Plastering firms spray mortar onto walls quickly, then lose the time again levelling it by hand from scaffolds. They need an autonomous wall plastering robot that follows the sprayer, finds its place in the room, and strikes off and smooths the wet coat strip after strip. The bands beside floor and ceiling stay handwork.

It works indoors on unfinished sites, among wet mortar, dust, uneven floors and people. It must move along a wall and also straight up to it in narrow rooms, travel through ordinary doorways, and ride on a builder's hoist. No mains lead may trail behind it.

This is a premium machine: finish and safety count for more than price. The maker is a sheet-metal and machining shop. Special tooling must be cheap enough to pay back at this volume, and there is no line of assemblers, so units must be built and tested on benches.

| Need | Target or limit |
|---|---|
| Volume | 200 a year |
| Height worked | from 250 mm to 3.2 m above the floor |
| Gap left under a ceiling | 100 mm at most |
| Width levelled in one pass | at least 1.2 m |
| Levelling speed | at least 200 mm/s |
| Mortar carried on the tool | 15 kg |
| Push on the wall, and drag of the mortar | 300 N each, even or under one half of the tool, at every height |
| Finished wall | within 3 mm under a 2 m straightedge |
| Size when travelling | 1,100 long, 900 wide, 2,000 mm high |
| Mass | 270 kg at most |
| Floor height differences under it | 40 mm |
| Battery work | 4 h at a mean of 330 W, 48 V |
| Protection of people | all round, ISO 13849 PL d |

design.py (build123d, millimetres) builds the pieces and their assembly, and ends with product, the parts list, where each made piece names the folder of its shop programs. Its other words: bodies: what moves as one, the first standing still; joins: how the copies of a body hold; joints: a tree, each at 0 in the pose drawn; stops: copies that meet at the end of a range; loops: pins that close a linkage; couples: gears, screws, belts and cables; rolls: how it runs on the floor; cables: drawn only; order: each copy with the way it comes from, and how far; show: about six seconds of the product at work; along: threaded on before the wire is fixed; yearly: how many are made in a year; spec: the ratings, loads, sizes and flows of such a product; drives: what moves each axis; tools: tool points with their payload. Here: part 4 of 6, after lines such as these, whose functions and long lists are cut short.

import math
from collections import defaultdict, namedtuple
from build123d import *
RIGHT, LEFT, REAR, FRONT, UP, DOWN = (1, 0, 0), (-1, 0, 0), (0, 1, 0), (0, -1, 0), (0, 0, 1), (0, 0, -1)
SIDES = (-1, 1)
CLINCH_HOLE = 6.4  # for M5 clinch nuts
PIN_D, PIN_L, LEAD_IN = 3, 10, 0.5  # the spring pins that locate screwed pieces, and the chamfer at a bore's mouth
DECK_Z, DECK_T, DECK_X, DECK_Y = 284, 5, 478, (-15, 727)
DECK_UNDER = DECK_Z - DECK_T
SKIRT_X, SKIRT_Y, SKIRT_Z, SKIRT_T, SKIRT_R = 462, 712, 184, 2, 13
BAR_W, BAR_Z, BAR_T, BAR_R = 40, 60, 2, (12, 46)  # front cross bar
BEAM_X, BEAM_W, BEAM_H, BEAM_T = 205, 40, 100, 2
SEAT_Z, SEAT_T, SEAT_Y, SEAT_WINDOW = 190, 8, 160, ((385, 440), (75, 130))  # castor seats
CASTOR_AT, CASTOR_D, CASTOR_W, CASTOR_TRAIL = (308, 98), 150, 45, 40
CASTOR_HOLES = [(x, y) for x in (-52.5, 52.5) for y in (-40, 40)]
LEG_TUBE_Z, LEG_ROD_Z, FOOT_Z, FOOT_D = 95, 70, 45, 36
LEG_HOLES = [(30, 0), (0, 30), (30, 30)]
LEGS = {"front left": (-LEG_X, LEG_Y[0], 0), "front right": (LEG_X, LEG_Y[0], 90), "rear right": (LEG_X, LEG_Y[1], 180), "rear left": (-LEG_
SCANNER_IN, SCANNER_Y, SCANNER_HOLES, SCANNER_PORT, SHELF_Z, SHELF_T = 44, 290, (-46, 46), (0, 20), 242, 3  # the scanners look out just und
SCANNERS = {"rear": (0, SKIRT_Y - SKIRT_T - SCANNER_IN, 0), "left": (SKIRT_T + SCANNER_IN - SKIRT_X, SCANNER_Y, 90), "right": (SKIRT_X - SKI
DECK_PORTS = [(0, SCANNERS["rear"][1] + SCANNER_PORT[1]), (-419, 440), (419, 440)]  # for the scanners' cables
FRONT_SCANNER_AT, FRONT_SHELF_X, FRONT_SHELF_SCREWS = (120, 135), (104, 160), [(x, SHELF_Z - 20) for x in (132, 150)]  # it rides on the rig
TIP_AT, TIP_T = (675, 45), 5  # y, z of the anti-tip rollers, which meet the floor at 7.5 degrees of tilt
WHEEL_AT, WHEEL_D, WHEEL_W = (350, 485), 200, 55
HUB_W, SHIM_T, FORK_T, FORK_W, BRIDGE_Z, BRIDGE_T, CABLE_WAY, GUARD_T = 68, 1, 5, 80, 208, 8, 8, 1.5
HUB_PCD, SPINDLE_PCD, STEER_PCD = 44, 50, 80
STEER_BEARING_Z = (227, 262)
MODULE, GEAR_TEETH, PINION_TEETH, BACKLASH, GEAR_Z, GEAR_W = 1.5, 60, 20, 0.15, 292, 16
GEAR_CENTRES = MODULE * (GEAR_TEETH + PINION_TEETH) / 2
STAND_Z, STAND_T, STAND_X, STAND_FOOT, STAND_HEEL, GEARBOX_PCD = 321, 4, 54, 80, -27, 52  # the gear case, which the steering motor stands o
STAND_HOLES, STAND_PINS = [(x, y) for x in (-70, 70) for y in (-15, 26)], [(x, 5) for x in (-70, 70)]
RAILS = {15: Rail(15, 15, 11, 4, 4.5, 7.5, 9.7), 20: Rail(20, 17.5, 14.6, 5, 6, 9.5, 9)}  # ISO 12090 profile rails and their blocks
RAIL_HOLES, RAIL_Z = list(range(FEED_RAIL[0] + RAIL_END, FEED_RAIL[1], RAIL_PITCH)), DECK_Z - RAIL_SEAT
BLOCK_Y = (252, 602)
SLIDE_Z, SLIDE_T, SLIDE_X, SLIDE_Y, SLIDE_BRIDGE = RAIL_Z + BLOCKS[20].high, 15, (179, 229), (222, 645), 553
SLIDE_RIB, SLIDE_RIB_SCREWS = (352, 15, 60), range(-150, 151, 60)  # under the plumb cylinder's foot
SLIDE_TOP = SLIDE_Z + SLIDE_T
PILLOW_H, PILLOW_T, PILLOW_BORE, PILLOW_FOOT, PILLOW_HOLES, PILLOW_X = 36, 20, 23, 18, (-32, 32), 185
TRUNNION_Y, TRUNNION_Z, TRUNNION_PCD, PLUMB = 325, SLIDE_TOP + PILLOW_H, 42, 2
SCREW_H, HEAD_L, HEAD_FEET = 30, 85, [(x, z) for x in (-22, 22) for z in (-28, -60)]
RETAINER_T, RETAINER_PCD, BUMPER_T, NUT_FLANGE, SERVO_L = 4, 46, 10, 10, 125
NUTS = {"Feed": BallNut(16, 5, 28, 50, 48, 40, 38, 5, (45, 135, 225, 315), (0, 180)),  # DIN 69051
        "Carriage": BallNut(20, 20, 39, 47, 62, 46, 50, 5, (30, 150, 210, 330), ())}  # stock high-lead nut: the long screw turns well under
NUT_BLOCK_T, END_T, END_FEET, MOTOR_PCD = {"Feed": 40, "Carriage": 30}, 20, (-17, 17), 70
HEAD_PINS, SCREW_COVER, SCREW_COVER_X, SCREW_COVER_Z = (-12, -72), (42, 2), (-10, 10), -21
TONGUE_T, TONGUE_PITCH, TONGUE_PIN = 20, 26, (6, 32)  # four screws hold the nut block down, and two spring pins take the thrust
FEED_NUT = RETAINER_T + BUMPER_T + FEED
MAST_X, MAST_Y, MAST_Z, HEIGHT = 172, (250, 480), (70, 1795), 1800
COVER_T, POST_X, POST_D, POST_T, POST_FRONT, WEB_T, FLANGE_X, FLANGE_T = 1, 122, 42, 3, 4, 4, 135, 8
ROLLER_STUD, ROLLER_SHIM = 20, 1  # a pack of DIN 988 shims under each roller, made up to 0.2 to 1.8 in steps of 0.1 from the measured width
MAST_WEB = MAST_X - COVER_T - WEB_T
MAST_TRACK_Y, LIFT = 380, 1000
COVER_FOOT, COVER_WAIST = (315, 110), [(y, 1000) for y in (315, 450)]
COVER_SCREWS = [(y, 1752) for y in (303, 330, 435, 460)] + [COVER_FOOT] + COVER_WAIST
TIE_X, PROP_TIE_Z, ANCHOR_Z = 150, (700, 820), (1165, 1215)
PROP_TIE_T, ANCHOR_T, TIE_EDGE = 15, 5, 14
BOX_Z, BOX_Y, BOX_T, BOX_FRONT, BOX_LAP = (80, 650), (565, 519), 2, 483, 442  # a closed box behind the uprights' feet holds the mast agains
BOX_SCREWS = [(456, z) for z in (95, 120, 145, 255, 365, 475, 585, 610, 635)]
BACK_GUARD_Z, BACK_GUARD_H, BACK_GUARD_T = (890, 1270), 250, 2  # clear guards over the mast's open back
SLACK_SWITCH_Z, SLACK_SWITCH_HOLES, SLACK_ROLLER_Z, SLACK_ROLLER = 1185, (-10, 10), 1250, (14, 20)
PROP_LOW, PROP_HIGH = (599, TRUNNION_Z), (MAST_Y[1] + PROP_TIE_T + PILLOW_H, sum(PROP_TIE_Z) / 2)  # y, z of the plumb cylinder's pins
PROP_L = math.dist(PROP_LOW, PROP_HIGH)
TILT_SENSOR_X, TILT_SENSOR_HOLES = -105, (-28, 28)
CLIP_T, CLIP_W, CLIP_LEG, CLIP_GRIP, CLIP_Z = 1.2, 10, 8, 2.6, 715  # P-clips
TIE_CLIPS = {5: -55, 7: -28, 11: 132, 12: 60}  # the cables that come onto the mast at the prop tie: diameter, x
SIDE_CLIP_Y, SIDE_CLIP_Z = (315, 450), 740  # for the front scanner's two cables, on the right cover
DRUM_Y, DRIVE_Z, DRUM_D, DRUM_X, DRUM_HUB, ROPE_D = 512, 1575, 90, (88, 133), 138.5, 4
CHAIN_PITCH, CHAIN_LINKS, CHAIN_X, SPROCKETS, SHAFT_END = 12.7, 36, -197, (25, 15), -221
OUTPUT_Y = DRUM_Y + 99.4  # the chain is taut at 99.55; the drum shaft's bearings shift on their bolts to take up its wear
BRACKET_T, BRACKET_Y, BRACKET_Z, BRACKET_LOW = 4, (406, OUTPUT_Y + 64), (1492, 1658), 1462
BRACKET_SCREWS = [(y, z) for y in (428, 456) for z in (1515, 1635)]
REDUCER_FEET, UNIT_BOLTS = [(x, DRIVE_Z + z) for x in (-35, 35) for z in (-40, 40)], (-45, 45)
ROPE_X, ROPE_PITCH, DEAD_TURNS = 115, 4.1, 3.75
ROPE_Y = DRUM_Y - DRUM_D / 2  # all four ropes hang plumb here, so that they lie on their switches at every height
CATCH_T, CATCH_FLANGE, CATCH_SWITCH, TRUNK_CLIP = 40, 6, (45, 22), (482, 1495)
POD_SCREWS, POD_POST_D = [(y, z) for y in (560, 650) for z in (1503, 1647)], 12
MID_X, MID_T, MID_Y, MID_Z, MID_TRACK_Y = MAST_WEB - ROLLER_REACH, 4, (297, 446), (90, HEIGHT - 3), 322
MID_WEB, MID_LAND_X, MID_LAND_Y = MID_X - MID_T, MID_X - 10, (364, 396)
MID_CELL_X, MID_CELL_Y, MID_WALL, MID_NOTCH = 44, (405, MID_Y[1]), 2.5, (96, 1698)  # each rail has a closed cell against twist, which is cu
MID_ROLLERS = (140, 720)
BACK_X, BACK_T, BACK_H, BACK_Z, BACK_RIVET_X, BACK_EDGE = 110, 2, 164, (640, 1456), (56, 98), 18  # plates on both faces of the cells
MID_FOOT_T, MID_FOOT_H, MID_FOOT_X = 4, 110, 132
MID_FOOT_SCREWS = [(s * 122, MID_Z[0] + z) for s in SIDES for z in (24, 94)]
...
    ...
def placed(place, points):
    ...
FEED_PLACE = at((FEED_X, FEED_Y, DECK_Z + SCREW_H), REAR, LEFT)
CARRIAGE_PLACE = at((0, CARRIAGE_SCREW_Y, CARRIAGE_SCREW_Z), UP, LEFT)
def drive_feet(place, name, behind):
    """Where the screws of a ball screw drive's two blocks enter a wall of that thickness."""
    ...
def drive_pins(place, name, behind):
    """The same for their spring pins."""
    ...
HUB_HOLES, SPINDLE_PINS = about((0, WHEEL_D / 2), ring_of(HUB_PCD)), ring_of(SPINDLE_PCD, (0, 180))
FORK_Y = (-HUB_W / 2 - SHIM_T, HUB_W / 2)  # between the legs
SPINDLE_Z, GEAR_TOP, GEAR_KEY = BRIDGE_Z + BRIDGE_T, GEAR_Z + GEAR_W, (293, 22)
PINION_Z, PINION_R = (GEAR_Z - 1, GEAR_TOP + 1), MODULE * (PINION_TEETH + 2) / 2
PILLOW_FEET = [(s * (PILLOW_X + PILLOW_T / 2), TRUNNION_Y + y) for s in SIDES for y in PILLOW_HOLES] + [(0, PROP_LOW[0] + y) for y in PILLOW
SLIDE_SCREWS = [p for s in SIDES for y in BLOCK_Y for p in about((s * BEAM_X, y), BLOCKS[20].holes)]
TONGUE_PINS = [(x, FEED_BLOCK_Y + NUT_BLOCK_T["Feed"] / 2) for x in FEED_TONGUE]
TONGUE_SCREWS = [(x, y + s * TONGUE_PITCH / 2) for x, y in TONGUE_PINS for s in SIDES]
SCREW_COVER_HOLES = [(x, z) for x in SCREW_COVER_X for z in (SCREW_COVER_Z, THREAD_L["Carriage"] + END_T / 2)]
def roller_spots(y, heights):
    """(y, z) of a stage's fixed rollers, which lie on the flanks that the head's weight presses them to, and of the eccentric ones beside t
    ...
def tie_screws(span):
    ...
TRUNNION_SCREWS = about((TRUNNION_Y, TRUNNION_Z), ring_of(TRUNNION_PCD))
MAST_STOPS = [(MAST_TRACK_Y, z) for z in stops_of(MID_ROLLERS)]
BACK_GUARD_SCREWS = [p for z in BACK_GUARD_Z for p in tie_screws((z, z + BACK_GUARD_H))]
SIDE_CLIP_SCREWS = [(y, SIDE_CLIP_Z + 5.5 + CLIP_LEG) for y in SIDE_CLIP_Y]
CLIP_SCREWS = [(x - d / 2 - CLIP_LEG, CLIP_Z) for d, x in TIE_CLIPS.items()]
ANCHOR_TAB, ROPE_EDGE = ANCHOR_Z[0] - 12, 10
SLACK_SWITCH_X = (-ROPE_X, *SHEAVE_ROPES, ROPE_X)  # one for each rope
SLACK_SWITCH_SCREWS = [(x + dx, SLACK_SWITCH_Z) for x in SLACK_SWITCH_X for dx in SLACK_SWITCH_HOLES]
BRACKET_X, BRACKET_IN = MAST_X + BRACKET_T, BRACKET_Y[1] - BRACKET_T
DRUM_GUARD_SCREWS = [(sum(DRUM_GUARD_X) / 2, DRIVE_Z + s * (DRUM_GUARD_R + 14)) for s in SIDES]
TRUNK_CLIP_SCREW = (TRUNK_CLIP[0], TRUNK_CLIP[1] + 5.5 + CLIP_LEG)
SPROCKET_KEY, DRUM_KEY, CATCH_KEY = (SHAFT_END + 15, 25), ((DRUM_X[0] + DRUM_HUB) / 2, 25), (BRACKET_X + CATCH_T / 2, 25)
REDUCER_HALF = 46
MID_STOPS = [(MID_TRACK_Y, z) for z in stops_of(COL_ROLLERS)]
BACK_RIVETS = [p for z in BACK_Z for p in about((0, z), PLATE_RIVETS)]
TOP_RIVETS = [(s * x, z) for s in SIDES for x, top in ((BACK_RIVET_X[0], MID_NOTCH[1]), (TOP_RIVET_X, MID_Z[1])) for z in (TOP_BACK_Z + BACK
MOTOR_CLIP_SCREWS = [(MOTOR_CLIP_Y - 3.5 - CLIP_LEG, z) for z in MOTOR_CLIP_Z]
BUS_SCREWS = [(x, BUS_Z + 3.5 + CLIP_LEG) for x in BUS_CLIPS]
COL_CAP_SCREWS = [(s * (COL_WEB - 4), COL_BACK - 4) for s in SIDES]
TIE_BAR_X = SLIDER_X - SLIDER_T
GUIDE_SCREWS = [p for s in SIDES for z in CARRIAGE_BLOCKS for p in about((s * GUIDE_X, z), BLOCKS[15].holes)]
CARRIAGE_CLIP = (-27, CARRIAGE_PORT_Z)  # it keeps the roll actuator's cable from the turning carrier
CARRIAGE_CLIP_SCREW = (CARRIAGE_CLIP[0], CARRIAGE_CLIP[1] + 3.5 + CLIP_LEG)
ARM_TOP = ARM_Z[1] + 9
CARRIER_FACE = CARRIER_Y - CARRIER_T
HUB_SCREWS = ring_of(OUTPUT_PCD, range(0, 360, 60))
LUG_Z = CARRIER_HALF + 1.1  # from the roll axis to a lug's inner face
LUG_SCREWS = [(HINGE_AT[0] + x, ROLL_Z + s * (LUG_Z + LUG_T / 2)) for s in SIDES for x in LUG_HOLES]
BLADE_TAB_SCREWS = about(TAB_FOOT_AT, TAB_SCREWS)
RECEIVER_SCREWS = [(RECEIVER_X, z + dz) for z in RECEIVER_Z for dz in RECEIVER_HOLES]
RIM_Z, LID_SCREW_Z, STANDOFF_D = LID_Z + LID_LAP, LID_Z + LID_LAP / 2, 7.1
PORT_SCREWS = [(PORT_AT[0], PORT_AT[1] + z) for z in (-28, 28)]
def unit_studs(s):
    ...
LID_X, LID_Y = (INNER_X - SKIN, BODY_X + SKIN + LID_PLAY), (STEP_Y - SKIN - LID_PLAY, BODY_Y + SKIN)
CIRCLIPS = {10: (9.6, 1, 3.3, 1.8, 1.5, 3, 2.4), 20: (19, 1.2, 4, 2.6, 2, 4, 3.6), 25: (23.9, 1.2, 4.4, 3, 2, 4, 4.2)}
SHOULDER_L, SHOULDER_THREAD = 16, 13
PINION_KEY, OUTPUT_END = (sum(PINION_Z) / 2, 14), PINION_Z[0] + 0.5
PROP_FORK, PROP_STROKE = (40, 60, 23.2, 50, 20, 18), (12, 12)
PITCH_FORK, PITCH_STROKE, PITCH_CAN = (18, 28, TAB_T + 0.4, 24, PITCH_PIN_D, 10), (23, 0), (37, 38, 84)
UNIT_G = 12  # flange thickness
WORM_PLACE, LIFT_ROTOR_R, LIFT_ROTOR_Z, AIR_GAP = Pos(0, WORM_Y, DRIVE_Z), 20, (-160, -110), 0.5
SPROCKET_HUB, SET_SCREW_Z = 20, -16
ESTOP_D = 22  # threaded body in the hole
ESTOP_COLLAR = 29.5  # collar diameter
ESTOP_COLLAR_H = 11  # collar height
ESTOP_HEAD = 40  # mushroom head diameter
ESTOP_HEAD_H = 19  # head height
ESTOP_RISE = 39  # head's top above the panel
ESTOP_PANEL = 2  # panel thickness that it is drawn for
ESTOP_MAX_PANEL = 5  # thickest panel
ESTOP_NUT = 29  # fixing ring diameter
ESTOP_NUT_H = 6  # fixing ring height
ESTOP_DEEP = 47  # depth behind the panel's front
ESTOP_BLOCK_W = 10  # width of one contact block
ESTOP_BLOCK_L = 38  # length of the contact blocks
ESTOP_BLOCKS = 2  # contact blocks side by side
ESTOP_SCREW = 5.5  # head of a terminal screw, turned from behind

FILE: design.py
def make_estop_head():
    with BuildPart() as head:
        with Locations((0, 0, ESTOP_RISE - ESTOP_HEAD_H / 2)):
            Cylinder(ESTOP_HEAD / 2, ESTOP_HEAD_H)
        fillet(head.edges().group_by(Axis.Z)[-1], 0.5 * ESTOP_HEAD_H)
        fillet(head.edges().group_by(Axis.Z)[0], 1.5)
        with Locations((0, 0, ESTOP_COLLAR_H - 0.8)):
            Cylinder(0.41 * ESTOP_D, ESTOP_RISE - ESTOP_COLLAR_H - 2, align=(Align.CENTER, Align.CENTER, Align.MIN))
        with BuildSketch(Plane.XY.offset(ESTOP_RISE)):  # arrows that show the way to turn
            for a in (0, 120, 240):
                SlotArc(CenterArc((0, 0), 0.19 * ESTOP_HEAD, a, 60), 0.035 * ESTOP_HEAD)
                with Locations(Location((0.19 * ESTOP_HEAD * math.cos(math.radians(a)), 0.19 * ESTOP_HEAD * math.sin(math.radians(a)), 0), (0, 0, a + 30))):
                    RegularPolygon(0.07 * ESTOP_HEAD, 3)
        extrude(amount=-0.7, mode=Mode.SUBTRACT)
    return head.part


def make_estop_nut():
    with BuildPart() as nut:
        with Locations((0, 0, -ESTOP_PANEL - ESTOP_NUT_H / 2)):
            Cylinder(ESTOP_NUT / 2, ESTOP_NUT_H)
            with PolarLocations(ESTOP_NUT / 2, 12):
                Cylinder(0.05 * ESTOP_NUT, ESTOP_NUT_H, mode=Mode.SUBTRACT)
            Cylinder(ESTOP_D / 2, ESTOP_NUT_H, mode=Mode.SUBTRACT)
    return nut.part


def make_estop_contacts():
    top = -ESTOP_MAX_PANEL - ESTOP_NUT_H - 2
    with BuildPart() as contacts:
        with Locations((0, 0, top - 3)):
            Box(ESTOP_COLLAR, ESTOP_COLLAR, 6)  # coupling on the body's end
        fillet(contacts.edges().filter_by(Axis.Z), 2)
        with Locations((0, 0, (top - 6 - ESTOP_DEEP) / 2)):
            with GridLocations(ESTOP_BLOCK_W, 0, ESTOP_BLOCKS, 1):
                Box(ESTOP_BLOCK_W - 0.3, ESTOP_BLOCK_L, ESTOP_DEEP + top - 6)
        with GridLocations(ESTOP_BLOCK_W, ESTOP_BLOCK_L, ESTOP_BLOCKS, 2):
            with Locations((0, 0, 8 - ESTOP_DEEP)):
                Box(4.5, 12, 4.5, mode=Mode.SUBTRACT)  # the wire goes in at the block's end
        with GridLocations(ESTOP_BLOCK_W, ESTOP_BLOCK_L - 10, ESTOP_BLOCKS, 2):
            with Locations((0, 0, -ESTOP_DEEP)):
                Cylinder(ESTOP_SCREW / 2 + 0.5, 6, mode=Mode.SUBTRACT)
            with Locations((0, 0, 2.2 - ESTOP_DEEP)):
                Cylinder(ESTOP_SCREW / 2, 2.4)  # terminal screw, sunk
            with Locations((0, 0, 1 - ESTOP_DEEP)):
                Box(ESTOP_SCREW, 1, 1.6, mode=Mode.SUBTRACT)
    return contacts.part


def make_clinch_nut():  # M5
    with BuildPart() as nut:
        turned([(2.5, -0.9), (CLINCH_HOLE / 2, -0.9), (CLINCH_HOLE / 2, 0), (4.35, 0), (4.35, 2), (2.5, 2)])
    return nut.part


def make_gland():
    with BuildPart() as gland:
        turned([(7, -9), (10, -9), (10, 0), (15, 0), (15, 6), (14, 6), (14, 18), (13.5, 18), (13.5, 4), (7, 4)])
    return gland.part


# ---------------------------------------------------------------- where each copy goes, on which body, and in which order
# Screws that go into metal without a lock nut get medium thread lock.

PLACES, BODIES, JOINS = defaultdict(list), defaultdict(list, base=[]), []
HERE = Location()


def copy(piece, body, *places):
    """Lists copies of a piece on a body, and gives their names."""
    first = len(PLACES[piece])
    PLACES[piece] += places or [HERE]
    names = [f"{piece}-{k + 1}" for k in range(first, len(PLACES[piece]))]
    BODIES[body] += names
    return names


def put(names, way=None, travel=60, **more):
    return {"put": names, **({"from": [round(v, 4) for v in Vector(way)], "travel": travel} if way else {}), **more}


def fix(piece, body, points, way, travel=45):
    """A step that puts screws or nuts on their seats; way points out of the work."""
    return put(copy(piece, body, *[at(p, way) for p in points]), way, travel)


def group(name, steps, way=None, travel=60, **more):
    return [{"group": name, "steps": steps}, put(["@" + name], way, travel, **more)]


def join(how, a, *others):
    JOINS.extend([p, q, how] for p in a for b in others for q in b)


def toward(place, way):
    return [round(v, 4) for v in (place * Pos(*way)).position - place.position]


def fix_on(place, piece, body, points, way, travel=45):
    return fix(piece, body, placed(place, points), toward(place, way), travel)


def bearing(size, outer_body, inner_body, place):
    return copy(f"Bearing {size} outer ring", outer_body, place) + copy(f"Bearing {size} inner ring", inner_body, place)


def circlip(d, shaft, body, place):
    clip = copy(f"Circlip {d}", body, place)
    join("snap", clip, shaft)
    return clip


def spring_pins(body, points, way, *pieces, piece="Spring pin", travel=20):
    """A step that drives a spring pin in at each of these points, which its outer end comes to; way points out of the work."""
    pins = copy(piece, body, *[at(p, way) for p in points])
    join("press", pins, *pieces)
    return put(pins, way, travel)


def copies(piece, part):
    return [place * part for place in PLACES[piece]]


HAND, TIP_X, DECK = {-1: "left", 1: "right"}, BEAM_X - BEAM_W / 2, ["Deck-1"]


def weld_base():
    deck = copy("Deck", "base")
    cheeks = copy("Cross bar cheek", "base", HERE, Pos(0, BAR_W - BAR_T, 0))
    outer, inner = copy("Outer strap", "base"), copy("Inner strap", "base")
    beams = copy("Beam", "base", *[Pos(s * BEAM_X, 0, DECK_UNDER) for s in SIDES])
    flips = [Rot(0, 180, 0), HERE]
    skirts = copy("Skirt", "base", *[Pos(0, 0, (DECK_UNDER + SKIRT_Z) / 2) * flip for flip in flips])
    seats = copy("Castor seat", "base", *[Pos(0, 0, SEAT_Z + SEAT_T / 2) * flip for flip in flips])
    shelves = copy("Scanner shelf", "base", *map(scanner_place, SCANNERS))
    tips = copy("Anti-tip plate", "base", *[Pos(s * (TIP_X - TIP_T / 2), 0, 0) for s in SIDES])
    join("weld", cheeks, outer, inner)
    join("weld", deck, cheeks, beams, skirts)
    join("weld", shelves[:1], skirts)
    for k in range(2):
        join("weld", [seats[k]], [beams[k], skirts[k]])
        join("weld", [skirts[k]], [beams[k], cheeks[0], shelves[k + 1]])
        join("weld", [tips[k]], [beams[k]])
    bar = [put(cheeks[:1]), put(outer, REAR), put(inner, REAR), put(cheeks[1:], REAR)]
    return [put(deck), *group("cross bar", bar, DOWN, 230), put(beams, DOWN, 120), put(skirts[:1], DOWN, 120), put(skirts[1:], DOWN, 120), put(seats, DOWN), put(shelves, DOWN, 80), put(tips, DOWN, 80)]


def fit_legs():
    steps = []
    for name in LEGS:
        place = leg_place(name)
        steps += [put(copy("Leg cylinder", "base", place) + copy("Leg load cell", "base", place) + copy("Leg motor", "base", place) + copy("Leg ram", f"{name} leg", place), UP, 240),
                  fix_on(place, "Screw M5x16", "base", on_z(LEG_HOLES, 8), UP),
                  put(copy("Foot", f"{name} leg", place * Pos(0, 0, FOOT_Z - DECK_Z)), DOWN, 30)]
    return steps


def fit_scanners():
    steps = [put(copy("Grommet 16", "base", *[Pos(x, y, DECK_UNDER) for x, y in DECK_PORTS]), UP, 15)]
    for body, place in [*[("base", scanner_place(name)) for name in SCANNERS], ("mast", FRONT_SCANNER)]:
        steps += [put(copy("Lidar scanner", body, place * Rot(0, 180, 0)), DOWN, 110), fix_on(place, "Screw M4x8", body, [(x, 0, -4) for x in SCANNER_HOLES], DOWN, 110)]
    return steps


def fit_tip_rollers():
    return [step for s in SIDES for step in (fix("Guide roller", "base", [(s * TIP_X, *TIP_AT)], (s, 0, 0), 30), fix("Lock nut M10", "base", [(s * (TIP_X - TIP_T), *TIP_AT)], (-s, 0, 0)))]


def fit_castor(s):
    place = Pos(s * CASTOR_AT[0], CASTOR_AT[1], SEAT_Z)
    return [put(copy("Castor plate", "base", place) + copy("Castor fork", f"{HAND[s]} castor", place) + copy("Castor wheel", f"{HAND[s]} castor wheel", place), DOWN),
            *[put(copy("Screw M8x12", "base", *[place * at((x, y, -4), DOWN) for x, y in CASTOR_HOLES if y * k > 0]), path=[[0, 0, -20], [0, 10 * k, 0], [0, 0, -180]]) for k in SIDES]]


def fit_drive_wheel(s):
    place, side = Pos(s * WHEEL_AT[0], WHEEL_AT[1], 0), HAND[s]
    fork, wheel, pinion_body, motor = f"{side} fork", f"{side} wheel", f"{side} pinion", place * Pos(0, GEAR_CENTRES, 0)
    housing = copy("Steering housing", "base", place)
    low, high = [bearing("6205", "base", fork, place * Pos(0, 0, z)) for z in STEER_BEARING_Z]
    legs = copy("Fork leg", fork, *[place * Pos(0, y + k * FORK_T / 2, 0) for k, y in zip(SIDES, FORK_Y)])
    turn = Rot(0, 0, -90)  # on the line of centres a tooth of the gear meets a gap of the pinion
    pinion_place = motor * Rot(0, 0, 180 / PINION_TEETH) * turn
    bridge, spindle = copy("Fork bridge", fork, place * Pos(0, 0, BRIDGE_Z)), copy("Spindle", fork, place * turn)
    hub, tyre = copy("Hub motor rotor", wheel, place), copy("Tyre", wheel, place)
    case = copy("Gear case", "base", motor)
    shaft, pinion = copy("Steering gearbox output", pinion_body, pinion_place), copy("Steering pinion", pinion_body, pinion_place)
    join("weld", bridge, legs)
    join("press", spindle, low[1:], high[1:])
    head = [put(spindle), put(low, UP, 100), put(housing, UP, 100), put(high, UP, 60)]  # the spindle's flange stands on the anvil, and a sleeve presses each inner ring on
    return [*group(f"{side} drive wheel", [
                put(bridge), put(legs[:1], FRONT), put(legs[1:], REAR), *group(f"{side} steering head", head, UP),
                spring_pins(fork, placed(place, on_z(SPINDLE_PINS, SPINDLE_Z - PIN_L / 2)), DOWN, spindle, bridge),
                put(copy("Cable guard", fork, place * Pos(0, 0, BRIDGE_Z - GUARD_T)), DOWN, 160),
                fix_on(place, "Button screw M6x16", fork, on_z(ring_of(SPINDLE_PCD), BRIDGE_Z - GUARD_T), DOWN),
                put(copy("Hub motor stator", fork, place) + hub + tyre, DOWN, 140), put(copy("Hub shim", fork, place * Pos(0, FORK_Y[0], 0)), DOWN, 110),
                *[fix_on(place, "Button screw M6x12", fork, on_y(HUB_HOLES, y + k * FORK_T), (0, k, 0)) for k, y in zip(SIDES, FORK_Y)]], DOWN, 130),
            fix_on(place, "Button screw M6x16", "base", on_z(ring_of(STEER_PCD), DECK_Z), UP),
            put(copy("Key 8x7x22", fork, place * turn * Pos(0, 0, GEAR_KEY[0])), path=[[0, -6, 0], [0, 0, 40]]),
            put(copy("Steering gear", fork, place * turn), UP),
            put(circlip(25, spindle, fork, place * Pos(0, 0, GEAR_TOP)), UP, 20),
            *group(f"{side} steering motor", [
                put(case), put(copy("Grommet 12", "base", place * Pos(0, 0, STAND_Z - STAND_T)), UP, 15), put(copy("Steering motor", "base", motor) + shaft, UP),
                fix_on(motor, "Button screw M5x12", "base", on_z(ring_of(GEARBOX_PCD), STAND_Z - STAND_T), DOWN),
                put(copy("Key 5x5x14", pinion_body, pinion_place * Pos(0, 0, PINION_KEY[0])), toward(pinion_place, RIGHT), 10),
                put(pinion, DOWN), fix_on(motor, "End washer", pinion_body, [(0, 0, PINION_Z[0])], DOWN), fix_on(motor, "Button screw M5x12", pinion_body, [(0, 0, PINION_Z[0] - 2)], DOWN)], UP),
            spring_pins("base", placed(motor, on_z(STAND_PINS, DECK_UNDER + PIN_L)), UP, case, DECK),
            fix_on(motor, "Screw M5x10", "base", on_z(STAND_HOLES, DECK_Z + STAND_T), UP)]


def screw_drive(name, place, nut_at, fixed, moving, bumper, nut_screw):
    """A ball screw with its bearings, blocks and servo, built aside."""
    title, spin, long = name.capitalize(), f"{name} screw", THREAD_L[name.capitalize()]
    out, back = toward(place, UP), toward(place, DOWN)
    head, retainer, end = copy("Screw head", fixed, place), copy("Bearing retainer", fixed, place), copy("End block", fixed, place * Pos(0, 0, long))
    pair = [bearing("6001", fixed, spin, place * Pos(0, 0, z)) for z in (-16, -8)]
    floating = bearing("6000", fixed, spin, place * Pos(0, 0, long))
    screw, coupling, shaft = copy(f"{title} ball screw", spin, place), copy("Coupling", spin, place), copy(f"{title} servo shaft", spin, place)
    near, far = copy(bumper, fixed, place * Pos(0, 0, RETAINER_T)), copy("End bumper", fixed, place * Pos(0, 0, long - BUMPER_T))
    join("glue", near, retainer)
    join("glue", far, end)
    join("clamp", coupling, screw, shaft)
    join("press", screw, floating[1:])
    # The floating bearing is pressed on while the screw's other end is still free to stand on the anvil.
    spindle = [put(screw + copy(f"{title} ball nut", moving, place * Pos(0, 0, nut_at))),
               put(copy(f"{title} nut block", moving, place * Pos(0, 0, nut_at + NUT_FLANGE)), out, long - nut_at + 20),
               fix_on(place, nut_screw, moving, on_z(ring_of(NUTS[title].pcd, NUTS[title].angles), nut_at), DOWN, 25),
               put(floating, out, 30), put(circlip(10, screw, spin, place * Pos(0, 0, long + 8)), out, 20)]
    return [put(head), put(pair[0], out), put(pair[1], out), put(retainer, out), fix_on(place, "Screw M4x12", fixed, on_z(ring_of(RETAINER_PCD), RETAINER_T), UP), put(near, out),
            *group(f"{name} ball screw", spindle, out, 80), put(copy("Bearing nut", spin, place), back, 80), put(coupling, back),
            put(copy(f"{title} servo", fixed, place) + shaft, back), fix_on(place, "Screw M5x16", fixed, on_z(ring_of(MOTOR_PCD), -HEAD_L - 7), DOWN, 160),
            *group(f"{name} end block", [put(end), put(far, back)], out, 40)]


def pin_drive(name, place, body, wall):
    """The spring pins through a wall into the two blocks of the ball screw drive that was listed last."""
    points, way, k = drive_pins(place, name, PIN_L / 2), toward(place, FRONT), len(PLACES["Screw head"])
    return [spring_pins(body, points[:-1], way, wall, [f"Screw head-{k}"]), spring_pins(body, points[-1:], way, wall, [f"End block-{k}"])]


def pivot(body, place, bush_way):
    """A pivot block with its bush, built aside."""
    pivot_block, bush = copy("Pivot block", body, place), copy("Bush 20", body, place)
    join("press", pivot_block, bush)
    return [put(pivot_block), put(bush, bush_way, 30)]


def fit_slide():
    steps = []
    for s in SIDES:
        steps += [put(copy("Feed rail", "base", Pos(s * BEAM_X, 0, RAIL_Z)), UP), fix("Screw M5x16", "base", [(s * BEAM_X, y, RAIL_Z + RAILS[20].seat) for y in RAIL_HOLES], UP),
                  *[put(copy("Feed rail block", "slide", Pos(s * BEAM_X, y, RAIL_Z)), REAR, 480) for y in BLOCK_Y]]
    plate = [put(copy("Slide plate", "slide", Pos(0, 0, SLIDE_Z))), put(copy("Slide rib", "slide", Pos(0, PROP_LOW[0], SLIDE_Z)), DOWN),
             fix("Screw M6x30", "slide", [(x, PROP_LOW[0], SLIDE_TOP) for x in SLIDE_RIB_SCREWS], UP)]
    return steps + [*group("slide plate", plate, UP, 90), fix("Screw M5x20", "slide", on_z(SLIDE_SCREWS, SLIDE_TOP), UP),
                    *group("feed drive", screw_drive("feed", FEED_PLACE, FEED_NUT, "base", "slide", "Bumper", "Screw M5x20"), UP, 100), *pin_drive("Feed", FEED_PLACE, "base", DECK),
                    fix("Screw M6x12", "base", drive_feet(FEED_PLACE, "Feed", DECK_T), DOWN, 25),
                    spring_pins("slide", on_z(TONGUE_PINS, SLIDE_TOP + TONGUE_T), UP, ["Feed nut block-1", "Slide plate-1"], piece="Thrust pin", travel=45),
                    fix("Screw M6x35", "slide", on_z(TONGUE_SCREWS, SLIDE_TOP + TONGUE_T), UP),
                    *group("lower prop block", pivot("slide", at((-PILLOW_T / 2, *PROP_LOW), RIGHT, REAR), LEFT), UP),
                    fix("Screw M8x30", "slide", on_z(PILLOW_FEET[4:], SLIDE_TOP + PILLOW_FOOT), UP)]


def rollers(body, x, y, heights):
    return [put(copy(piece, body, *[at(p, (s, 0, 0), UP) for p in on_x(spots, s * seat)]), (s, 0, 0), 30)
            for s in SIDES for roller, spots in zip(("Guide roller", "Eccentric roller"), roller_spots(y, heights)) for piece, seat in (("Roller shim", x), (roller, x + ROLLER_SHIM))]


def track_stops(body, web, thick, spot, way, travel):
    y, z = spot
    return [put(copy("Track stop", body, *[at((s * web, y, z), (-s, 0, 0)) for s in SIDES]), way, travel),
            *[fix("Button screw M8x20", body, [(s * (web + thick), y, z)], (s, 0, 0)) for s in SIDES]]


def rope_end(body, x, y, top, thick):
    stud = copy("Rope end", body, Pos(x, y, top))
    return [*group(stud[0].lower(), [put(stud), put(copy("Thin nut M8", body, Pos(x, y, top)), DOWN)], path=[[0, 0, 95], [0, 90, 0]]), fix("Lock nut M8", body, [(x, y, top - thick)], DOWN)]

def sprung_rope_end(body, x):
    top, seat = TIE_BAR_Z + TIE_BAR / 2, TIE_BAR_Z - TIE_BAR / 2 - ROPE_SPRING[2]
    return [put(copy("Long rope end", body, Pos(x, TIE_BAR_Y, top)), UP, 80), fix("Rope spring", body, [(x, TIE_BAR_Y, top - TIE_BAR)], DOWN, 60),
            fix("Spring seat", body, [(x, TIE_BAR_Y, seat)], DOWN), fix("Lock nut M8", body, [(x, TIE_BAR_Y, seat - SPRING_SEAT_T)], DOWN)]


def conduit_gland(body, point, thick, up=1):
    nut = at((point[0], point[1], point[2] - up * thick), (0, 0, -up), RIGHT)
    return [put(copy("Conduit gland", body, at(point, (0, 0, up))), (0, 0, up), 25), put(copy("Ring nut M20", body, nut), (0, 0, -up), 10)]


ROLL_PLACE = at((0, CARRIAGE_Y[1], ROLL_Z), FRONT, RIGHT)


def build_inner_stage():
    body = "inner stage"
    stage = copy("Inner stage", body)
    steps = [put(stage)]
    for s in SIDES:
        seat = at((s * GUIDE_X, COL_LAND[0], 0), FRONT, RIGHT)
        steps += [put(copy("Carriage rail", body, seat), FRONT), fix_on(seat, "Screw M4x16", body, [(0, z, RAILS[15].seat) for z in GUIDE_HOLES], UP),
                  *[put(copy("Carriage rail block", "carriage", seat * Pos(0, ROLL_Z + z, 0)), UP, 800) for z in CARRIAGE_BLOCKS]]
    drive = [*screw_drive("carriage", CARRIAGE_PLACE, CARRIAGE_NUT, body, "carriage", "Carriage bumper", "Button screw M5x20"),
             put(copy("Screw cover", body, CARRIAGE_PLACE), FRONT, 90), fix_on(CARRIAGE_PLACE, "Button screw M4x8", body, on_y(SCREW_COVER_HOLES, SCREW_H + SCREW_COVER[1]), REAR)]
    carriage = [put(copy("Carriage", "carriage", Pos(0, 0, ROLL_Z))),
                put(copy("Roll actuator", "carriage", ROLL_PLACE) + copy("Roll actuator rotor", "roll rotor", ROLL_PLACE) + copy("Roll actuator output", "head", ROLL_PLACE), REAR, 70),
                fix_on(ROLL_PLACE, "Screw M5x20", "carriage", on_z(ring_of(ROLL_PCD, ROLL_ANGLES), -10), DOWN, 70)]
    slider = [put(copy("Slider", body)), *rollers(body, SLIDER_X, MID_TRACK_Y, COL_ROLLERS),
              *[fix("Lock nut M10", body, on_x(sum(roller_spots(MID_TRACK_Y, COL_ROLLERS), []), s * TIE_BAR_X), (-s, 0, 0)) for s in SIDES]]
    return [*steps, *group("carriage drive", drive, path=[[0, 0, -20], [0, -300, 0]]), *pin_drive("Carriage", CARRIAGE_PLACE, body, stage), fix("Screw M6x12", body, drive_feet(CARRIAGE_PLACE, "Carriage", COL_T), REAR),
            *group("carriage", carriage, FRONT, 120), fix("Screw M4x20", "carriage", on_y(about((0, ROLL_Z), GUIDE_SCREWS), CARRIAGE_Y[0]), FRONT),
            fix("Screw M6x25", "carriage", on_y(about((0, NUT_BLOCK_Z), NUT_SCREWS), CARRIAGE_Y[0]), FRONT),
            *group("slider", slider, REAR), fix("Screw M6x16", body, on_y(SLIDER_SCREWS, COL_Y[1] + SLIDER_T), REAR),
            put(copy("Tie bar", body, Pos(0, TIE_BAR_Y, TIE_BAR_Z)), REAR),
            *[fix("Button screw M8x20", body, [(s * SLIDER_X, TIE_BAR_Y, TIE_BAR_Z)], (s, 0, 0)) for s in SIDES],
            *[step for x in SHEAVE_ROPES for step in sprung_rope_end(body, x)],
            put(copy("Stage cap", body), UP), fix("Button screw M5x12", body, on_z(COL_CAP_SCREWS, COL_Z[1] + COL_CAP_T), UP),
            put(copy("Junction box", body, at((-COL_X, JUNCTION_Y, JUNCTION_Z), LEFT, UP)), LEFT), fix("Screw M4x6", body, on_x(JUNCTION_SCREWS, -COL_X - 2), LEFT, 70),
            put(copy("Carriage drive", body, at((COL_X, *DRIVE_BOX_AT), RIGHT, UP)), RIGHT), fix("Screw M4x6", body, on_x(DRIVE_BOX_SCREWS, COL_X + 2), RIGHT, 70),
            put(copy("Head fuse box", body, at((COL_X, *FUSE_BOX_AT), RIGHT, UP)), RIGHT), fix("Screw M4x6", body, on_x(FUSE_BOX_SCREWS, COL_X + 2), RIGHT, 70),
            put(copy("P-clip 7", body, *[at((COL_X, MOTOR_CLIP_Y, z), RIGHT, FRONT) for z in MOTOR_CLIP_Z]), RIGHT), fix("Button screw M4x6", body, on_x(MOTOR_CLIP_SCREWS, COL_X + CLIP_GRIP), RIGHT),
            put(copy("P-clip 7", body, *[at((x, COL_Y[1], BUS_Z), REAR, UP) for x in BUS_CLIPS]), REAR), fix("Button screw M4x6", body, on_y(BUS_SCREWS, COL_Y[1] + CLIP_GRIP), REAR),
            put(copy("P-clip 7", "carriage", at((CARRIAGE_CLIP[0], CARRIAGE_Y[0], ROLL_Z + CARRIAGE_CLIP[1]), FRONT, UP)), FRONT),
            fix("Button screw M4x10", "carriage", on_y(about((0, ROLL_Z), [CARRIAGE_CLIP_SCREW]), CARRIAGE_Y[0] - CLIP_GRIP), FRONT),
            put(copy("Conduit arm", "carriage", Pos(0, 0, ROLL_Z)), FRONT, 130), fix("Button screw M5x12", "carriage", on_y(about((0, ROLL_Z), ARM_SCREWS), CARRIAGE_Y[0] - ARM_T), FRONT),
            *conduit_gland("carriage", (LOOP_X[1], LOOP_Y[1], ROLL_Z + ARM_TOP + ARM_T), ARM_T)]


def along_x(y, z, x=0):
    """A place on a shaft of the lift: z along the machine's x, keys upward."""
    return at((x, y, z), RIGHT, UP)


def build_middle_stage():
    body, axle_place = "middle stage", along_x(SHEAVE_Y, SHEAVE_Z)
    sheave, axle = copy("Sheave", "sheave", axle_place), copy("Sheave axle", body, axle_place)
    pair = [bearing("6004", "sheave", body, axle_place * Pos(0, 0, x)) for x in (SHEAVE_X[0], SHEAVE_X[1] - 12)]
    join("press", sheave, pair[0][:1], pair[1][:1])
    front = MID_CELL_Y[0] - BACK_T
    rear_plates = copy("Back plate", body, *[Pos(0, MID_Y[1], z) for z in BACK_Z])
    front_plates = copy("Back plate", body, *[Pos(0, front, z) for z in BACK_Z]) + copy("Top back plate", body, Pos(0, front, 0))
    return [put(rear_plates[:1]), put(copy("Left stage rail", body) + copy("Right stage rail", body), FRONT), put(rear_plates[1:], REAR),
            fix("Blind rivet", body, on_y(BACK_RIVETS, MID_Y[1] + BACK_T), REAR), put(front_plates, FRONT, 130), fix("Blind rivet", body, on_y(BACK_RIVETS + TOP_RIVETS, front), FRONT),
            *rollers(body, MID_X, MAST_TRACK_Y, MID_ROLLERS),
            *[fix("Thin nut M10", body, on_x(roller_spots(MAST_TRACK_Y, MID_ROLLERS)[1], s * MID_LAND_X), (-s, 0, 0)) for s in SIDES],
            *track_stops(body, MID_WEB, MID_T, MID_STOPS[0], DOWN, 200),
            *group("inner stage", build_inner_stage(), UP, 1560), *track_stops(body, MID_WEB, MID_T, MID_STOPS[1], UP, 70),
            *group("sheave axle", [put(sheave), put(pair[0], LEFT, 20), put(pair[1], RIGHT, 20), put(axle, RIGHT, 100), put(copy("Axle sleeve", body, axle_place * Pos(0, 0, -MID_WEB)), LEFT)], UP, 110),
            *[fix("Button screw M8x20", body, [(s * MID_X, SHEAVE_Y, SHEAVE_Z)], (s, 0, 0)) for s in SIDES]]


def bearing_unit(s, y, shaft_body):  # it slides up to the shaft's shoulder, where its own two grub screws lock it
    place = at((s * MAST_X, y, DRIVE_Z), (-s, 0, 0), UP)
    return copy("Flange bearing housing", "mast", place) + copy("Flange bearing outer ring", "mast", place) + copy("Flange bearing inner ring", shaft_body, place)


def unit_bolts(s, y):
    spots = [(y, DRIVE_Z + z) for z in UNIT_BOLTS]
    return [fix("Screw M10x35" if s > 0 else "Screw M10x30", "mast", on_x(spots, s * BRACKET_X + CATCH_FLANGE * (s > 0)), (s, 0, 0)),
            *[put(copy("Lock nut M10", "mast", at(p, (-s, 0, 0))), path=[[-s * 14.5, 0, 0], [0, 0, 60 * k]]) for k, p in zip(SIDES, on_x(spots, s * (MAST_X - UNIT_G)))]]


def build_pod():
    pod, posts = copy("Pod", "mast"), copy("Pod post", "mast", *[at(p, LEFT) for p in on_x(POD_SCREWS, -BRACKET_X)])
    join("glue", pod, posts)
    return [put(pod), put(posts, RIGHT, 80)]


def fit_drum_guard(s):
    spots = [(s * x, z) for x, z in DRUM_GUARD_SCREWS]
    guard, nuts = copy(f"{HAND[s].capitalize()} drum guard", "mast"), copy("Clinch nut M5", "mast", *[at(p, FRONT) for p in on_y(spots, BRACKET_IN - GUARD_T)])
    join("press", guard, nuts)
    return [*group(f"{HAND[s]} drum guard", [put(guard), put(nuts, FRONT, 15)], FRONT, 260), fix("Button screw M5x10", "mast", on_y(spots, BRACKET_Y[1]), REAR)]


def build_lift_drive():
    drum_place, output_place = along_x(DRUM_Y, DRIVE_Z), along_x(OUTPUT_Y, DRIVE_Z)
    drum_shaft, output_shaft, hollow = copy("Drum shaft", "drums", drum_place), copy("Output shaft", "lift output", output_place), copy("Lift reducer output", "lift output", output_place)
    rotor = copy("Lift rotor", "lift rotor", WORM_PLACE)
    units = [bearing_unit(s, DRUM_Y, "drums") for s in SIDES] + [bearing_unit(-1, OUTPUT_Y, "lift output")]
    drums = copy("Drum", "drums", drum_place * Pos(0, 0, -DRUM_X[0]) * Rot(180, 0, 0), drum_place * Pos(0, 0, DRUM_X[0]))
    sprockets = copy("Drum sprocket", "drums", drum_place * Pos(0, 0, CHAIN_X)) + copy("Output sprocket", "lift output", output_place * Pos(0, 0, CHAIN_X))
    key_place, catch_place = Pos(-1, 0, SPROCKET_KEY[0]), drum_place * Pos(0, 0, BRACKET_X)  # the drums' key, on a seat of 20 instead of 22
    return [put(copy("Drive bracket", "mast")),
            *group("lift gear", [put(output_shaft), put(copy("Key 8x7x50", "lift output", output_place), UP, 15), put(copy("Lift reducer", "mast") + copy("Lift motor", "mast") + rotor + hollow, RIGHT, 110),
                                 put(circlip(25, output_shaft, "lift output", output_place * Pos(0, 0, REDUCER_HALF)), RIGHT, 20), put(units[2], LEFT, 100)],
                   path=[[55, 0, 0], [0, -300, 0]]),
            fix("Screw M8x16", "mast", on_y(REDUCER_FEET, BRACKET_Y[1]), REAR), *unit_bolts(-1, OUTPUT_Y),
            *group("drum shaft", [put(drum_shaft), put(copy("Key 6x6x25", "drums", *[drum_place * Pos(0, 0, s * DRUM_KEY[0]) for s in SIDES]), UP, 15),
                                  put(drums[:1], LEFT, 140), put(drums[1:], RIGHT, 130), put(units[0], LEFT, 100), put(units[1], RIGHT, 90)], FRONT, 180),
            put(copy("Key 6x6x25", "drums", drum_place * Pos(-1, 0, CATCH_KEY[0])), UP, 15), put(copy("Safety catch", "mast", catch_place) + copy("Safety catch hub", "drums", catch_place), RIGHT, 50),
            *unit_bolts(-1, DRUM_Y), *unit_bolts(1, DRUM_Y), *fit_drum_guard(-1), *fit_drum_guard(1),
            put(copy("Key 6x6x25", "drums", drum_place * key_place) + copy("Key 6x6x25", "lift output", output_place * key_place), UP, 15),
            put(sprockets, LEFT, 40),
            *[put(copy("Set screw M6x8", body, place * at((0, 18, CHAIN_X + SET_SCREW_Z), REAR)), toward(place, REAR), 12) for body, place in (("drums", drum_place), ("lift output", output_place))],
            put(copy("Chain", "mast", at((CHAIN_X, DRUM_Y, DRIVE_Z), RIGHT, REAR)), in_place="wound")]  # it is laid round the sprockets and closed with its connecting link


SENSOR_CABLE_Z = COVER_WAIST[0][1] + 2.5 + CLIP_LEG


def fit_back_box():
    box, front = copy("Back box", "mast"), copy("Back box sheet", "mast", Pos(0, BOX_FRONT, 0))
    join("weld", box, front)
    return [*group("back box", [put(box), put(front, FRONT)], REAR, 70), *[fix("Button screw M5x12", "mast", on_x(BOX_SCREWS, s * (MAST_X + BOX_T)), (s, 0, 0)) for s in SIDES]]


def build_upright(s):
    upright, nuts = copy(f"{HAND[s].capitalize()} upright", "mast"), copy("Clinch nut M5", "mast", *[at(p, (-s, 0, 0)) for p in on_x(BOX_SCREWS, s * MAST_WEB)])
    join("press", upright, nuts)
    return group(f"{HAND[s]} upright", [put(upright), put(nuts, (-s, 0, 0), 15)], FRONT)


def build_mast():
    steps = [put(copy("Prop tie", "mast", Pos(0, MAST_Y[1], 0))), *build_upright(-1), *build_upright(1),
             put(copy("Anchor bar", "mast"), REAR), fix("Screw M6x12", "mast", on_y(tie_screws(ANCHOR_Z), MAST_Y[1] + ANCHOR_T), REAR),
             fix("Screw M6x25", "mast", on_y(tie_screws(PROP_TIE_Z), MAST_Y[1] + PROP_TIE_T), REAR),
             *group("upper prop block", pivot("mast", at((-PILLOW_T / 2, *PROP_HIGH), RIGHT, DOWN), LEFT), REAR),
             fix("Screw M8x30", "mast", [(0, MAST_Y[1] + PROP_TIE_T + PILLOW_FOOT, PROP_HIGH[1] + z) for z in PILLOW_HOLES], REAR),
             put(copy("Inclinometer", "mast", at((TILT_SENSOR_X, MAST_Y[1] + PROP_TIE_T, PROP_HIGH[1]), REAR, UP)), REAR),
             fix("Screw M4x12", "mast", [(TILT_SENSOR_X, MAST_Y[1] + PROP_TIE_T + 4, PROP_HIGH[1] + z) for z in TILT_SENSOR_HOLES], REAR),
             put([name for d, x in TIE_CLIPS.items() for name in copy(f"P-clip {d}", "mast", at((x, MAST_Y[1] + PROP_TIE_T, CLIP_Z), REAR, LEFT))], REAR),
             fix("Button screw M4x10", "mast", on_y(CLIP_SCREWS, MAST_Y[1] + PROP_TIE_T + CLIP_GRIP), REAR)]
    for s in SIDES:
        out, inward, plain = (s, 0, 0), (-s, 0, 0), [p for p in COVER_SCREWS if s > 0 or p not in COVER_WAIST]
        steps += [put(copy("Mast cover", "mast", Pos(MAST_X - COVER_T if s > 0 else -MAST_X, 0, 0)), out), fix("Button screw M4x8", "mast", on_x(plain, s * MAST_X), out),
                  put(copy("Trunnion", "mast", at((s * MAST_X, TRUNNION_Y, TRUNNION_Z), out, REAR)), out), fix("Screw M6x12", "mast", on_x(TRUNNION_SCREWS, s * MAST_WEB), inward)]
    steps += [put(copy("P-clip 5", "mast", *[at((-MAST_X, y, SENSOR_CABLE_Z), LEFT, DOWN) for y, _ in COVER_WAIST]), LEFT), fix("Button screw M4x8", "mast", on_x(COVER_WAIST, -MAST_X - CLIP_GRIP), LEFT),
              put(copy("P-clip 11", "mast", *[at((MAST_X, y, SIDE_CLIP_Z), RIGHT, UP) for y in SIDE_CLIP_Y]), RIGHT), fix("Button screw M4x8", "mast", on_x(SIDE_CLIP_SCREWS, MAST_X + CLIP_GRIP), RIGHT),
              *group("lift drive", build_lift_drive(), REAR, 120),
              *[put(copy("Screw M6x20", "mast", *[at(p, (-s, 0, 0)) for p in on_x(BRACKET_SCREWS, s * MAST_WEB)]), path=[[-s * 70, 0, 0], [0, -260, 0]]) for s in SIDES],
              *[fix("Lock nut M6", "mast", on_x(BRACKET_SCREWS, s * BRACKET_X), (s, 0, 0)) for s in SIDES],
              *group("pod", build_pod(), LEFT, 90), fix("Tapping screw", "mast", on_x(POD_SCREWS, -MAST_X), RIGHT, 20),
              *track_stops("mast", MAST_WEB, WEB_T + COVER_T, MAST_STOPS[0], DOWN, 70),
              *group("middle stage", build_middle_stage(), UP, 1760), *track_stops("mast", MAST_WEB, WEB_T + COVER_T, MAST_STOPS[1], UP, 70),
              *[step for x in SHEAVE_ROPES for step in rope_end("mast", x, ROPE_Y, ANCHOR_TAB + ANCHOR_T, ANCHOR_T)],
              put(copy("Back guard", "mast", *[Pos(0, MAST_Y[1], z) for z in BACK_GUARD_Z]), path=[[0, 10, 0], [0, 0, -45], [360, 0, 0]]),
              fix("Button screw M4x10", "mast", on_y(BACK_GUARD_SCREWS, MAST_Y[1] + BACK_GUARD_T), REAR),
              put(copy("Slack-rope switch", "mast", *[Pos(x, MAST_Y[1] + ANCHOR_T, SLACK_SWITCH_Z) for x in SLACK_SWITCH_X]), REAR),
              fix("Screw M4x25", "mast", on_y(SLACK_SWITCH_SCREWS, MAST_Y[1] + ANCHOR_T + 20), REAR),
              put(copy("Stage foot", "middle stage"), REAR, 90), fix("Screw M6x16", "middle stage", on_y(MID_FOOT_SCREWS, MID_Y[1] + MID_FOOT_T), REAR, 90),
              *[put(copy("Lock nut M6", "middle stage", at((x, MID_Y[1] - MID_WALL, z), FRONT)), path=[[0, -20, 0], [0, 0, -130]]) for x, z in reversed(MID_FOOT_SCREWS)],
              *[step for s in SIDES for step in rope_end("middle stage", s * ROPE_X, ROPE_Y, MID_Z[0] + MID_FOOT_T, MID_FOOT_T)],
              *fit_back_box(), put(copy("Scanner bracket", "mast"), RIGHT, 80), fix("Screw M4x8", "mast", on_y(FRONT_SHELF_SCREWS, MAST_Y[0] - ARM_T), FRONT, 190),
              put(copy("P-clip 11", "mast", at((BRACKET_X, *TRUNK_CLIP), RIGHT, UP)), RIGHT), fix("Button screw M4x6", "mast", on_x([TRUNK_CLIP_SCREW], BRACKET_X + CLIP_GRIP), RIGHT),
              put(copy("Conduit hanger", "mast"), RIGHT, 80), fix("Screw M4x8", "mast", on_y(HANGER_SCREWS, MAST_Y[0] - ARM_T), FRONT, 190), *conduit_gland("mast", (*HANGER_AT, HANGER_Z - ARM_T), ARM_T, -1),
              put(copy("Sensor bracket", "mast"), LEFT), fix("Screw M4x8", "mast", on_y(SENSOR_SCREWS, MAST_Y[0] - ARM_T), FRONT, 190),
              put(copy("Wall range sensor", "mast", at((SENSOR_X, SENSOR_Y, SENSOR_Z), FRONT, RIGHT)), FRONT),
              put(copy("Ring nut M30", "mast", at((SENSOR_X, SENSOR_Y + ARM_T, SENSOR_Z), REAR, UP)), path=[[0, 12, 0], [-60, 0, 0]]),
              put(copy("Mast cap", "middle stage", Pos(0, 0, MID_Z[1])), UP), fix("Button screw M5x12", "middle stage", [(s * x, y, HEIGHT) for s in SIDES for x, y in CAP_SCREWS], UP)]
    for s in SIDES:
        steps += group(f"{HAND[s]} trunnion block", pivot("slide", at((s * PILLOW_X, TRUNNION_Y, TRUNNION_Z), (s, 0, 0), (0, s, 0)), (-s, 0, 0)), (s, 0, 0), 40)
    return steps


PROP_PLACE = at((0, *PROP_LOW), (0, PROP_HIGH[0] - PROP_LOW[0], PROP_HIGH[1] - PROP_LOW[1]), RIGHT)
PITCH_PLACE = at((*PITCH_PINS[1], PITCH_Z), Vector(PITCH_PINS[0]) - Vector(PITCH_PINS[1]), UP)


def pinned(piece, d, body, place, fork, way, side=1):
    """The pin of a cylinder's fork, with its circlip. way: how both come to the fork; side: the side of the pin's head."""
    seat = place * at((side * fork[0] / 2, 0, 0), (side, 0, 0))
    pin, clip = copy(piece, body, seat), seat * Pos(0, 0, -fork[0] - CIRCLIPS[d][1])
    return [put(pin, path=[toward(seat, (0, 0, fork[0] + 6)), *way]), put(circlip(d, pin, body, clip), path=[toward(seat, (0, 0, -8)), *way])]


def hang_mast():
    return [*group("mast", build_mast(), path=[[0, 0, 10], [0, -20, 0], [0, 0, 390]]), fix("Screw M8x30", "slide", on_z(PILLOW_FEET[:4], SLIDE_TOP + PILLOW_FOOT), UP),
            put(copy("Plumb cylinder", "plumb cylinder", PROP_PLACE) + copy("Plumb cylinder rod", "plumb rod", PROP_PLACE), toward(PROP_PLACE, REAR), 120),
            *pinned("Clevis pin 20", 20, "plumb cylinder", PROP_PLACE, PROP_FORK, [[0, 200, 0]]), *pinned("Load pin", 20, "plumb rod", PROP_PLACE * Pos(0, 0, PROP_L), PROP_FORK, [[0, 200, 0]], -1)]


def fit_head():
    lip, studs = copy("Lip", "blade", Pos(0, LIP_Y, 0)), copy("Lip stud", "blade", *[at(p, REAR) for p in on_y(LIP_STUDS, LIP_Y - LIP_T)])
    foot, eye = copy("Tab foot", "blade", Pos(TAB_FOOT_AT[0], BLADE_Y[1], TAB_FOOT_AT[1])), copy("Blade tab", "blade", Pos(*PITCH_PINS[0], PITCH_Z))
    join("press", lip, studs)
    join("weld", foot, eye)
    blade = [put(copy("Blade", "blade")), *group("lip", [put(lip), put(studs, FRONT, 25)], FRONT), fix("Lock nut M5", "blade", on_y(LIP_STUDS, LIP_Y + LIP_SEAT_T), REAR),
             put(copy("Blade cap", "blade", Pos(0, 0, BLADE_Z[1])), UP), fix("Button screw M4x10", "blade", on_z(BLADE_CAP_SCREWS, BLADE_Z[1] + BLADE_CAP_T), UP),
             put(copy("Blade cap", "blade", Pos(0, 0, BLADE_Z[0] - BLADE_CAP_T)), DOWN), fix("Button screw M4x10", "blade", on_z(BLADE_CAP_SCREWS, BLADE_Z[0] - BLADE_CAP_T), DOWN),
             put(copy("Laser receiver", "blade", *[at((RECEIVER_X, BLADE_Y[1], z), REAR, UP) for z in RECEIVER_Z]), REAR), fix("Screw M4x12", "blade", on_y(RECEIVER_SCREWS, BLADE_Y[1] + 4), REAR),
             *group("blade tab", [put(foot), put(eye, REAR)], REAR), fix("Screw M6x12", "blade", on_y(BLADE_TAB_SCREWS, BLADE_Y[1] + TAB_FOOT_T), REAR)]
    hinges = []
    for s in SIDES:
        place, out = at((*HINGE_AT, ROLL_Z + s * LUG_Z), (0, 0, s), (s, 0, 0)), (0, 0, s)
        lug, bush = copy("Hinge lug", "blade", place), copy("Bush 10", "blade", place)
        join("press", lug, bush)
        blade += group(f"{HAND[s]} hinge lug", [put(lug), put(bush, (0, 0, -s), 25)], REAR)
        hinges += [fix("Shoulder screw", "head", [(*HINGE_AT, ROLL_Z + s * (CARRIER_HALF + SHOULDER_L))], out), fix("Thin nut M8", "head", [(*HINGE_AT, ROLL_Z + s * (CARRIER_HALF - CARRIER_T))], (0, 0, -s), 20)]
    blade.append(fix("Screw M6x16", "blade", on_y(LUG_SCREWS, BLADE_Y[1] + LUG_FOOT), REAR))
    carrier, tab = copy("Carrier", "head", Pos(0, 0, ROLL_Z)), copy("Carrier tab", "head", at((*PITCH_PINS[1], PITCH_Z), UP, LEFT))
    join("weld", carrier, tab)
    return [*group("carrier", [put(carrier), put(tab, FRONT)], FRONT), fix("Screw M8x20", "head", on_y(about((0, ROLL_Z), HUB_SCREWS), CARRIER_FACE), FRONT),
            put(copy("Pitch cylinder", "pitch cylinder", PITCH_PLACE) + copy("Pitch cylinder rod", "pitch rod", PITCH_PLACE), FRONT, 80),
            *group("blade", blade, FRONT, 120), *hinges,
            *pinned("Clevis pin 10", PITCH_PIN_D, "pitch cylinder", PITCH_PLACE, PITCH_FORK, [[200, 0, 0]]),
            *pinned("Clevis pin 10", PITCH_PIN_D, "pitch rod", PITCH_PLACE * Pos(0, 0, PITCH_L), PITCH_FORK, [[0, -12, 0], [-200, 0, 0]])]


def on_wall(s, y, z, off=WALL_T):
    return at((s * (INNER_X + off), y, z), (s, 0, 0), (0, s, 0))

def fit_electrics(s):
    out, title = (s, 0, 0), HAND[s].capitalize()
    wall = copy(f"{title} inner wall", "base")
    grommets = copy("Grommet 35", "base", *[on_wall(s, y, z, 0) for y, z in WALL_PORTS])
    studs = copy("Wall stud", "base", *[on_wall(s, y, z, 0) for y, z in unit_studs(s) + RAIL_COVER_STUDS])
    nuts = copy("Clinch nut M5", "base", *[at((s * REAR_SCREW_X, BODY_Y - SKIN - WALL_T, z), FRONT) for z in (*CONSOLE_SCREWS, UPPER_SCREW)])
    lid_nut = copy("Clinch nut M5", "base", on_wall(s, LID_SCREW_Y, LID_SCREW_Z))
    join("press", wall, studs, nuts, lid_nut)
    steps = [put(wall), put(studs, (-s, 0, 0), 20), put(nuts, FRONT, 15), put(lid_nut, out, 15), put(grommets, out, 15),
             put(copy(f"{title} rail cover", "base"), out), fix("Lock nut M4", "base", on_x(RAIL_COVER_STUDS, s * (INNER_X + WALL_T + SKIN)), out)]
    if s < 0:
        spots = about(BOARD_AT, BOARD_HOLES)
        standoffs = copy("Standoff", "base", *[on_wall(s, y, z, 0) for y, z in spots])
        join("press", wall, standoffs)
        steps += [put(standoffs, RIGHT, 20), put(copy("Controller board", "base", on_wall(s, *BOARD_AT, STANDOFF)), out), fix("Screw M3x8", "base", on_x(spots, s * (INNER_X + STANDOFF + BOARD_T)), out)]
    steps += [put([name for unit, side, y, z in WALL_UNITS.values() if side == s for name in copy(unit, "base", on_wall(s, y, z))], out), fix("Lock nut M4", "base", on_x(unit_studs(s), s * (INNER_X + WALL_T + 2)), out)]
    return [*group(f"{HAND[s]} electrics", steps, path=[[0, 0, 125], [0, -780, 0]]),
            put(copy("Screw M5x8", "base", *[Pos(s * x, y, DECK_Z + WALL_T) for x, y in WALL_FEET]), path=[[0, 0, 220], [s * 260, 0, 0]])]


def stop_button(s):
    place = Pos(s * STOP_AT[0], STOP_AT[1], TOP_Z)
    return [put(copy("Emergency stop body", "base", place) + copy("Emergency stop head", "base", place), UP),
            put(copy("Emergency stop nut", "base", place * Pos(0, 0, ESTOP_PANEL - SKIN)), DOWN, 120), put(copy("Emergency stop contacts", "base", place), DOWN, 120)]


def fit_housing(s):
    out, inward, title, skin = (s, 0, 0), (-s, 0, 0), HAND[s].capitalize(), s * (BODY_X - SKIN)
    side, front, cover = copy(f"{title} side panel", "base"), copy(f"{title} front panel", "base"), copy(f"{title} lid", "base")
    nuts = copy("Clinch nut M5", "base", *[at((s * SILL_X, y, DECK_Z + SKIN)) for y in SILL_SCREWS])
    lid_nuts = copy("Clinch nut M5", "base", *[at((s * x, BODY_Y - SKIN, LID_SCREW_Z), FRONT) for x in LID_SCREW_X])
    standoffs = copy("Shield standoff", "base", *[at(p, out) for p in on_x(SHIELD_SCREWS, skin)])
    seal = copy("Hatch seal", "base", Pos(s * (BODY_X + GASKET_T / 2), 0, 0))
    shield, mat = copy("Side shield", "base", Pos(s * (BODY_X + SHIELD_GAP + SHIELD_T / 2), 0, 0)), copy("Filter mat", "base", Pos(s * (BODY_X + SHIELD_GAP - FILTER_T / 2), 0, 0))
    lamp = copy("Status lamp", "base", at((s * LAMP_X, SKIN, LAMP_Z), FRONT, RIGHT))
    low, high = [Vector(skin, *p) for p in GRIP_SLOT]
    grip = copy("Grip shell", "base", at((low + high) / 2, inward, high - low))
    spots = [at(p, out, (0, 0, s)) for p in on_x(FRONT_TABS, s * (INNER_X + WALL_T))]
    tabs, tab_nuts = copy("Fixing tab", "base", *spots), copy("Clinch nut M5", "base", *[spot * Pos(0, 0, WALL_T) for spot in spots])
    join("weld", front, side, tabs)
    for tab, nut in zip(tabs, tab_nuts):
        join("press", [tab], [nut])
    join("press", side, nuts, lid_nuts, standoffs)
    join("glue", side, seal, grip)
    join("glue", front, lamp)
    join("glue", shield, mat)
    shell = [put(side), put(nuts, UP, 15), put(lid_nuts, FRONT, 15), put(standoffs, inward, 15), put(front, inward, 80), put(tabs, REAR), put(tab_nuts, out, 15),
             put(lamp, REAR, 20), put(grip, inward, 20), put(seal, out, 20)]
    if s < 0:
        shell += [put(copy("Key switch", "base", at((-BODY_X, *KEY_AT), out)), out), put(copy("Ring nut M22", "base", at((skin, *KEY_AT), inward)), inward),
                  put(copy("Charge socket", "base", at((-BODY_X, *PORT_AT), out, FRONT)), out), fix("Screw M4x6", "base", on_x(PORT_SCREWS, skin), inward)]
    return [*group(f"{HAND[s]} housing", shell, out, 350), fix("Screw M5x10", "base", [(s * SILL_X, y, DECK_UNDER) for y in SILL_SCREWS], DOWN, 20),
            put(copy("Button screw M5x10", "base", *[at(p, inward) for p in on_x(FRONT_TABS, s * INNER_X)]), path=[[-s * 14, 0, 0], [0, -150, 0]]),
            *group(f"{HAND[s]} lid", [put(cover), *stop_button(s)], path=[[0, 0, 30], [s * 320, 0, 0]]),
            fix("Button screw M5x10", "base", [(s * REAR_SCREW_X, BODY_Y, UPPER_SCREW)] + [(s * x, LID_Y[1], LID_SCREW_Z) for x in LID_SCREW_X], REAR),
            fix("Button screw M5x10", "base", [(s * LID_X[0], LID_SCREW_Y, LID_SCREW_Z)], inward, 20),
            *group(f"{HAND[s]} shield", [put(shield), put(mat, inward, 20)], out), fix("Shield screw", "base", on_x(SHIELD_SCREWS, s * (BODY_X + SHIELD_GAP + SHIELD_T)), out)]
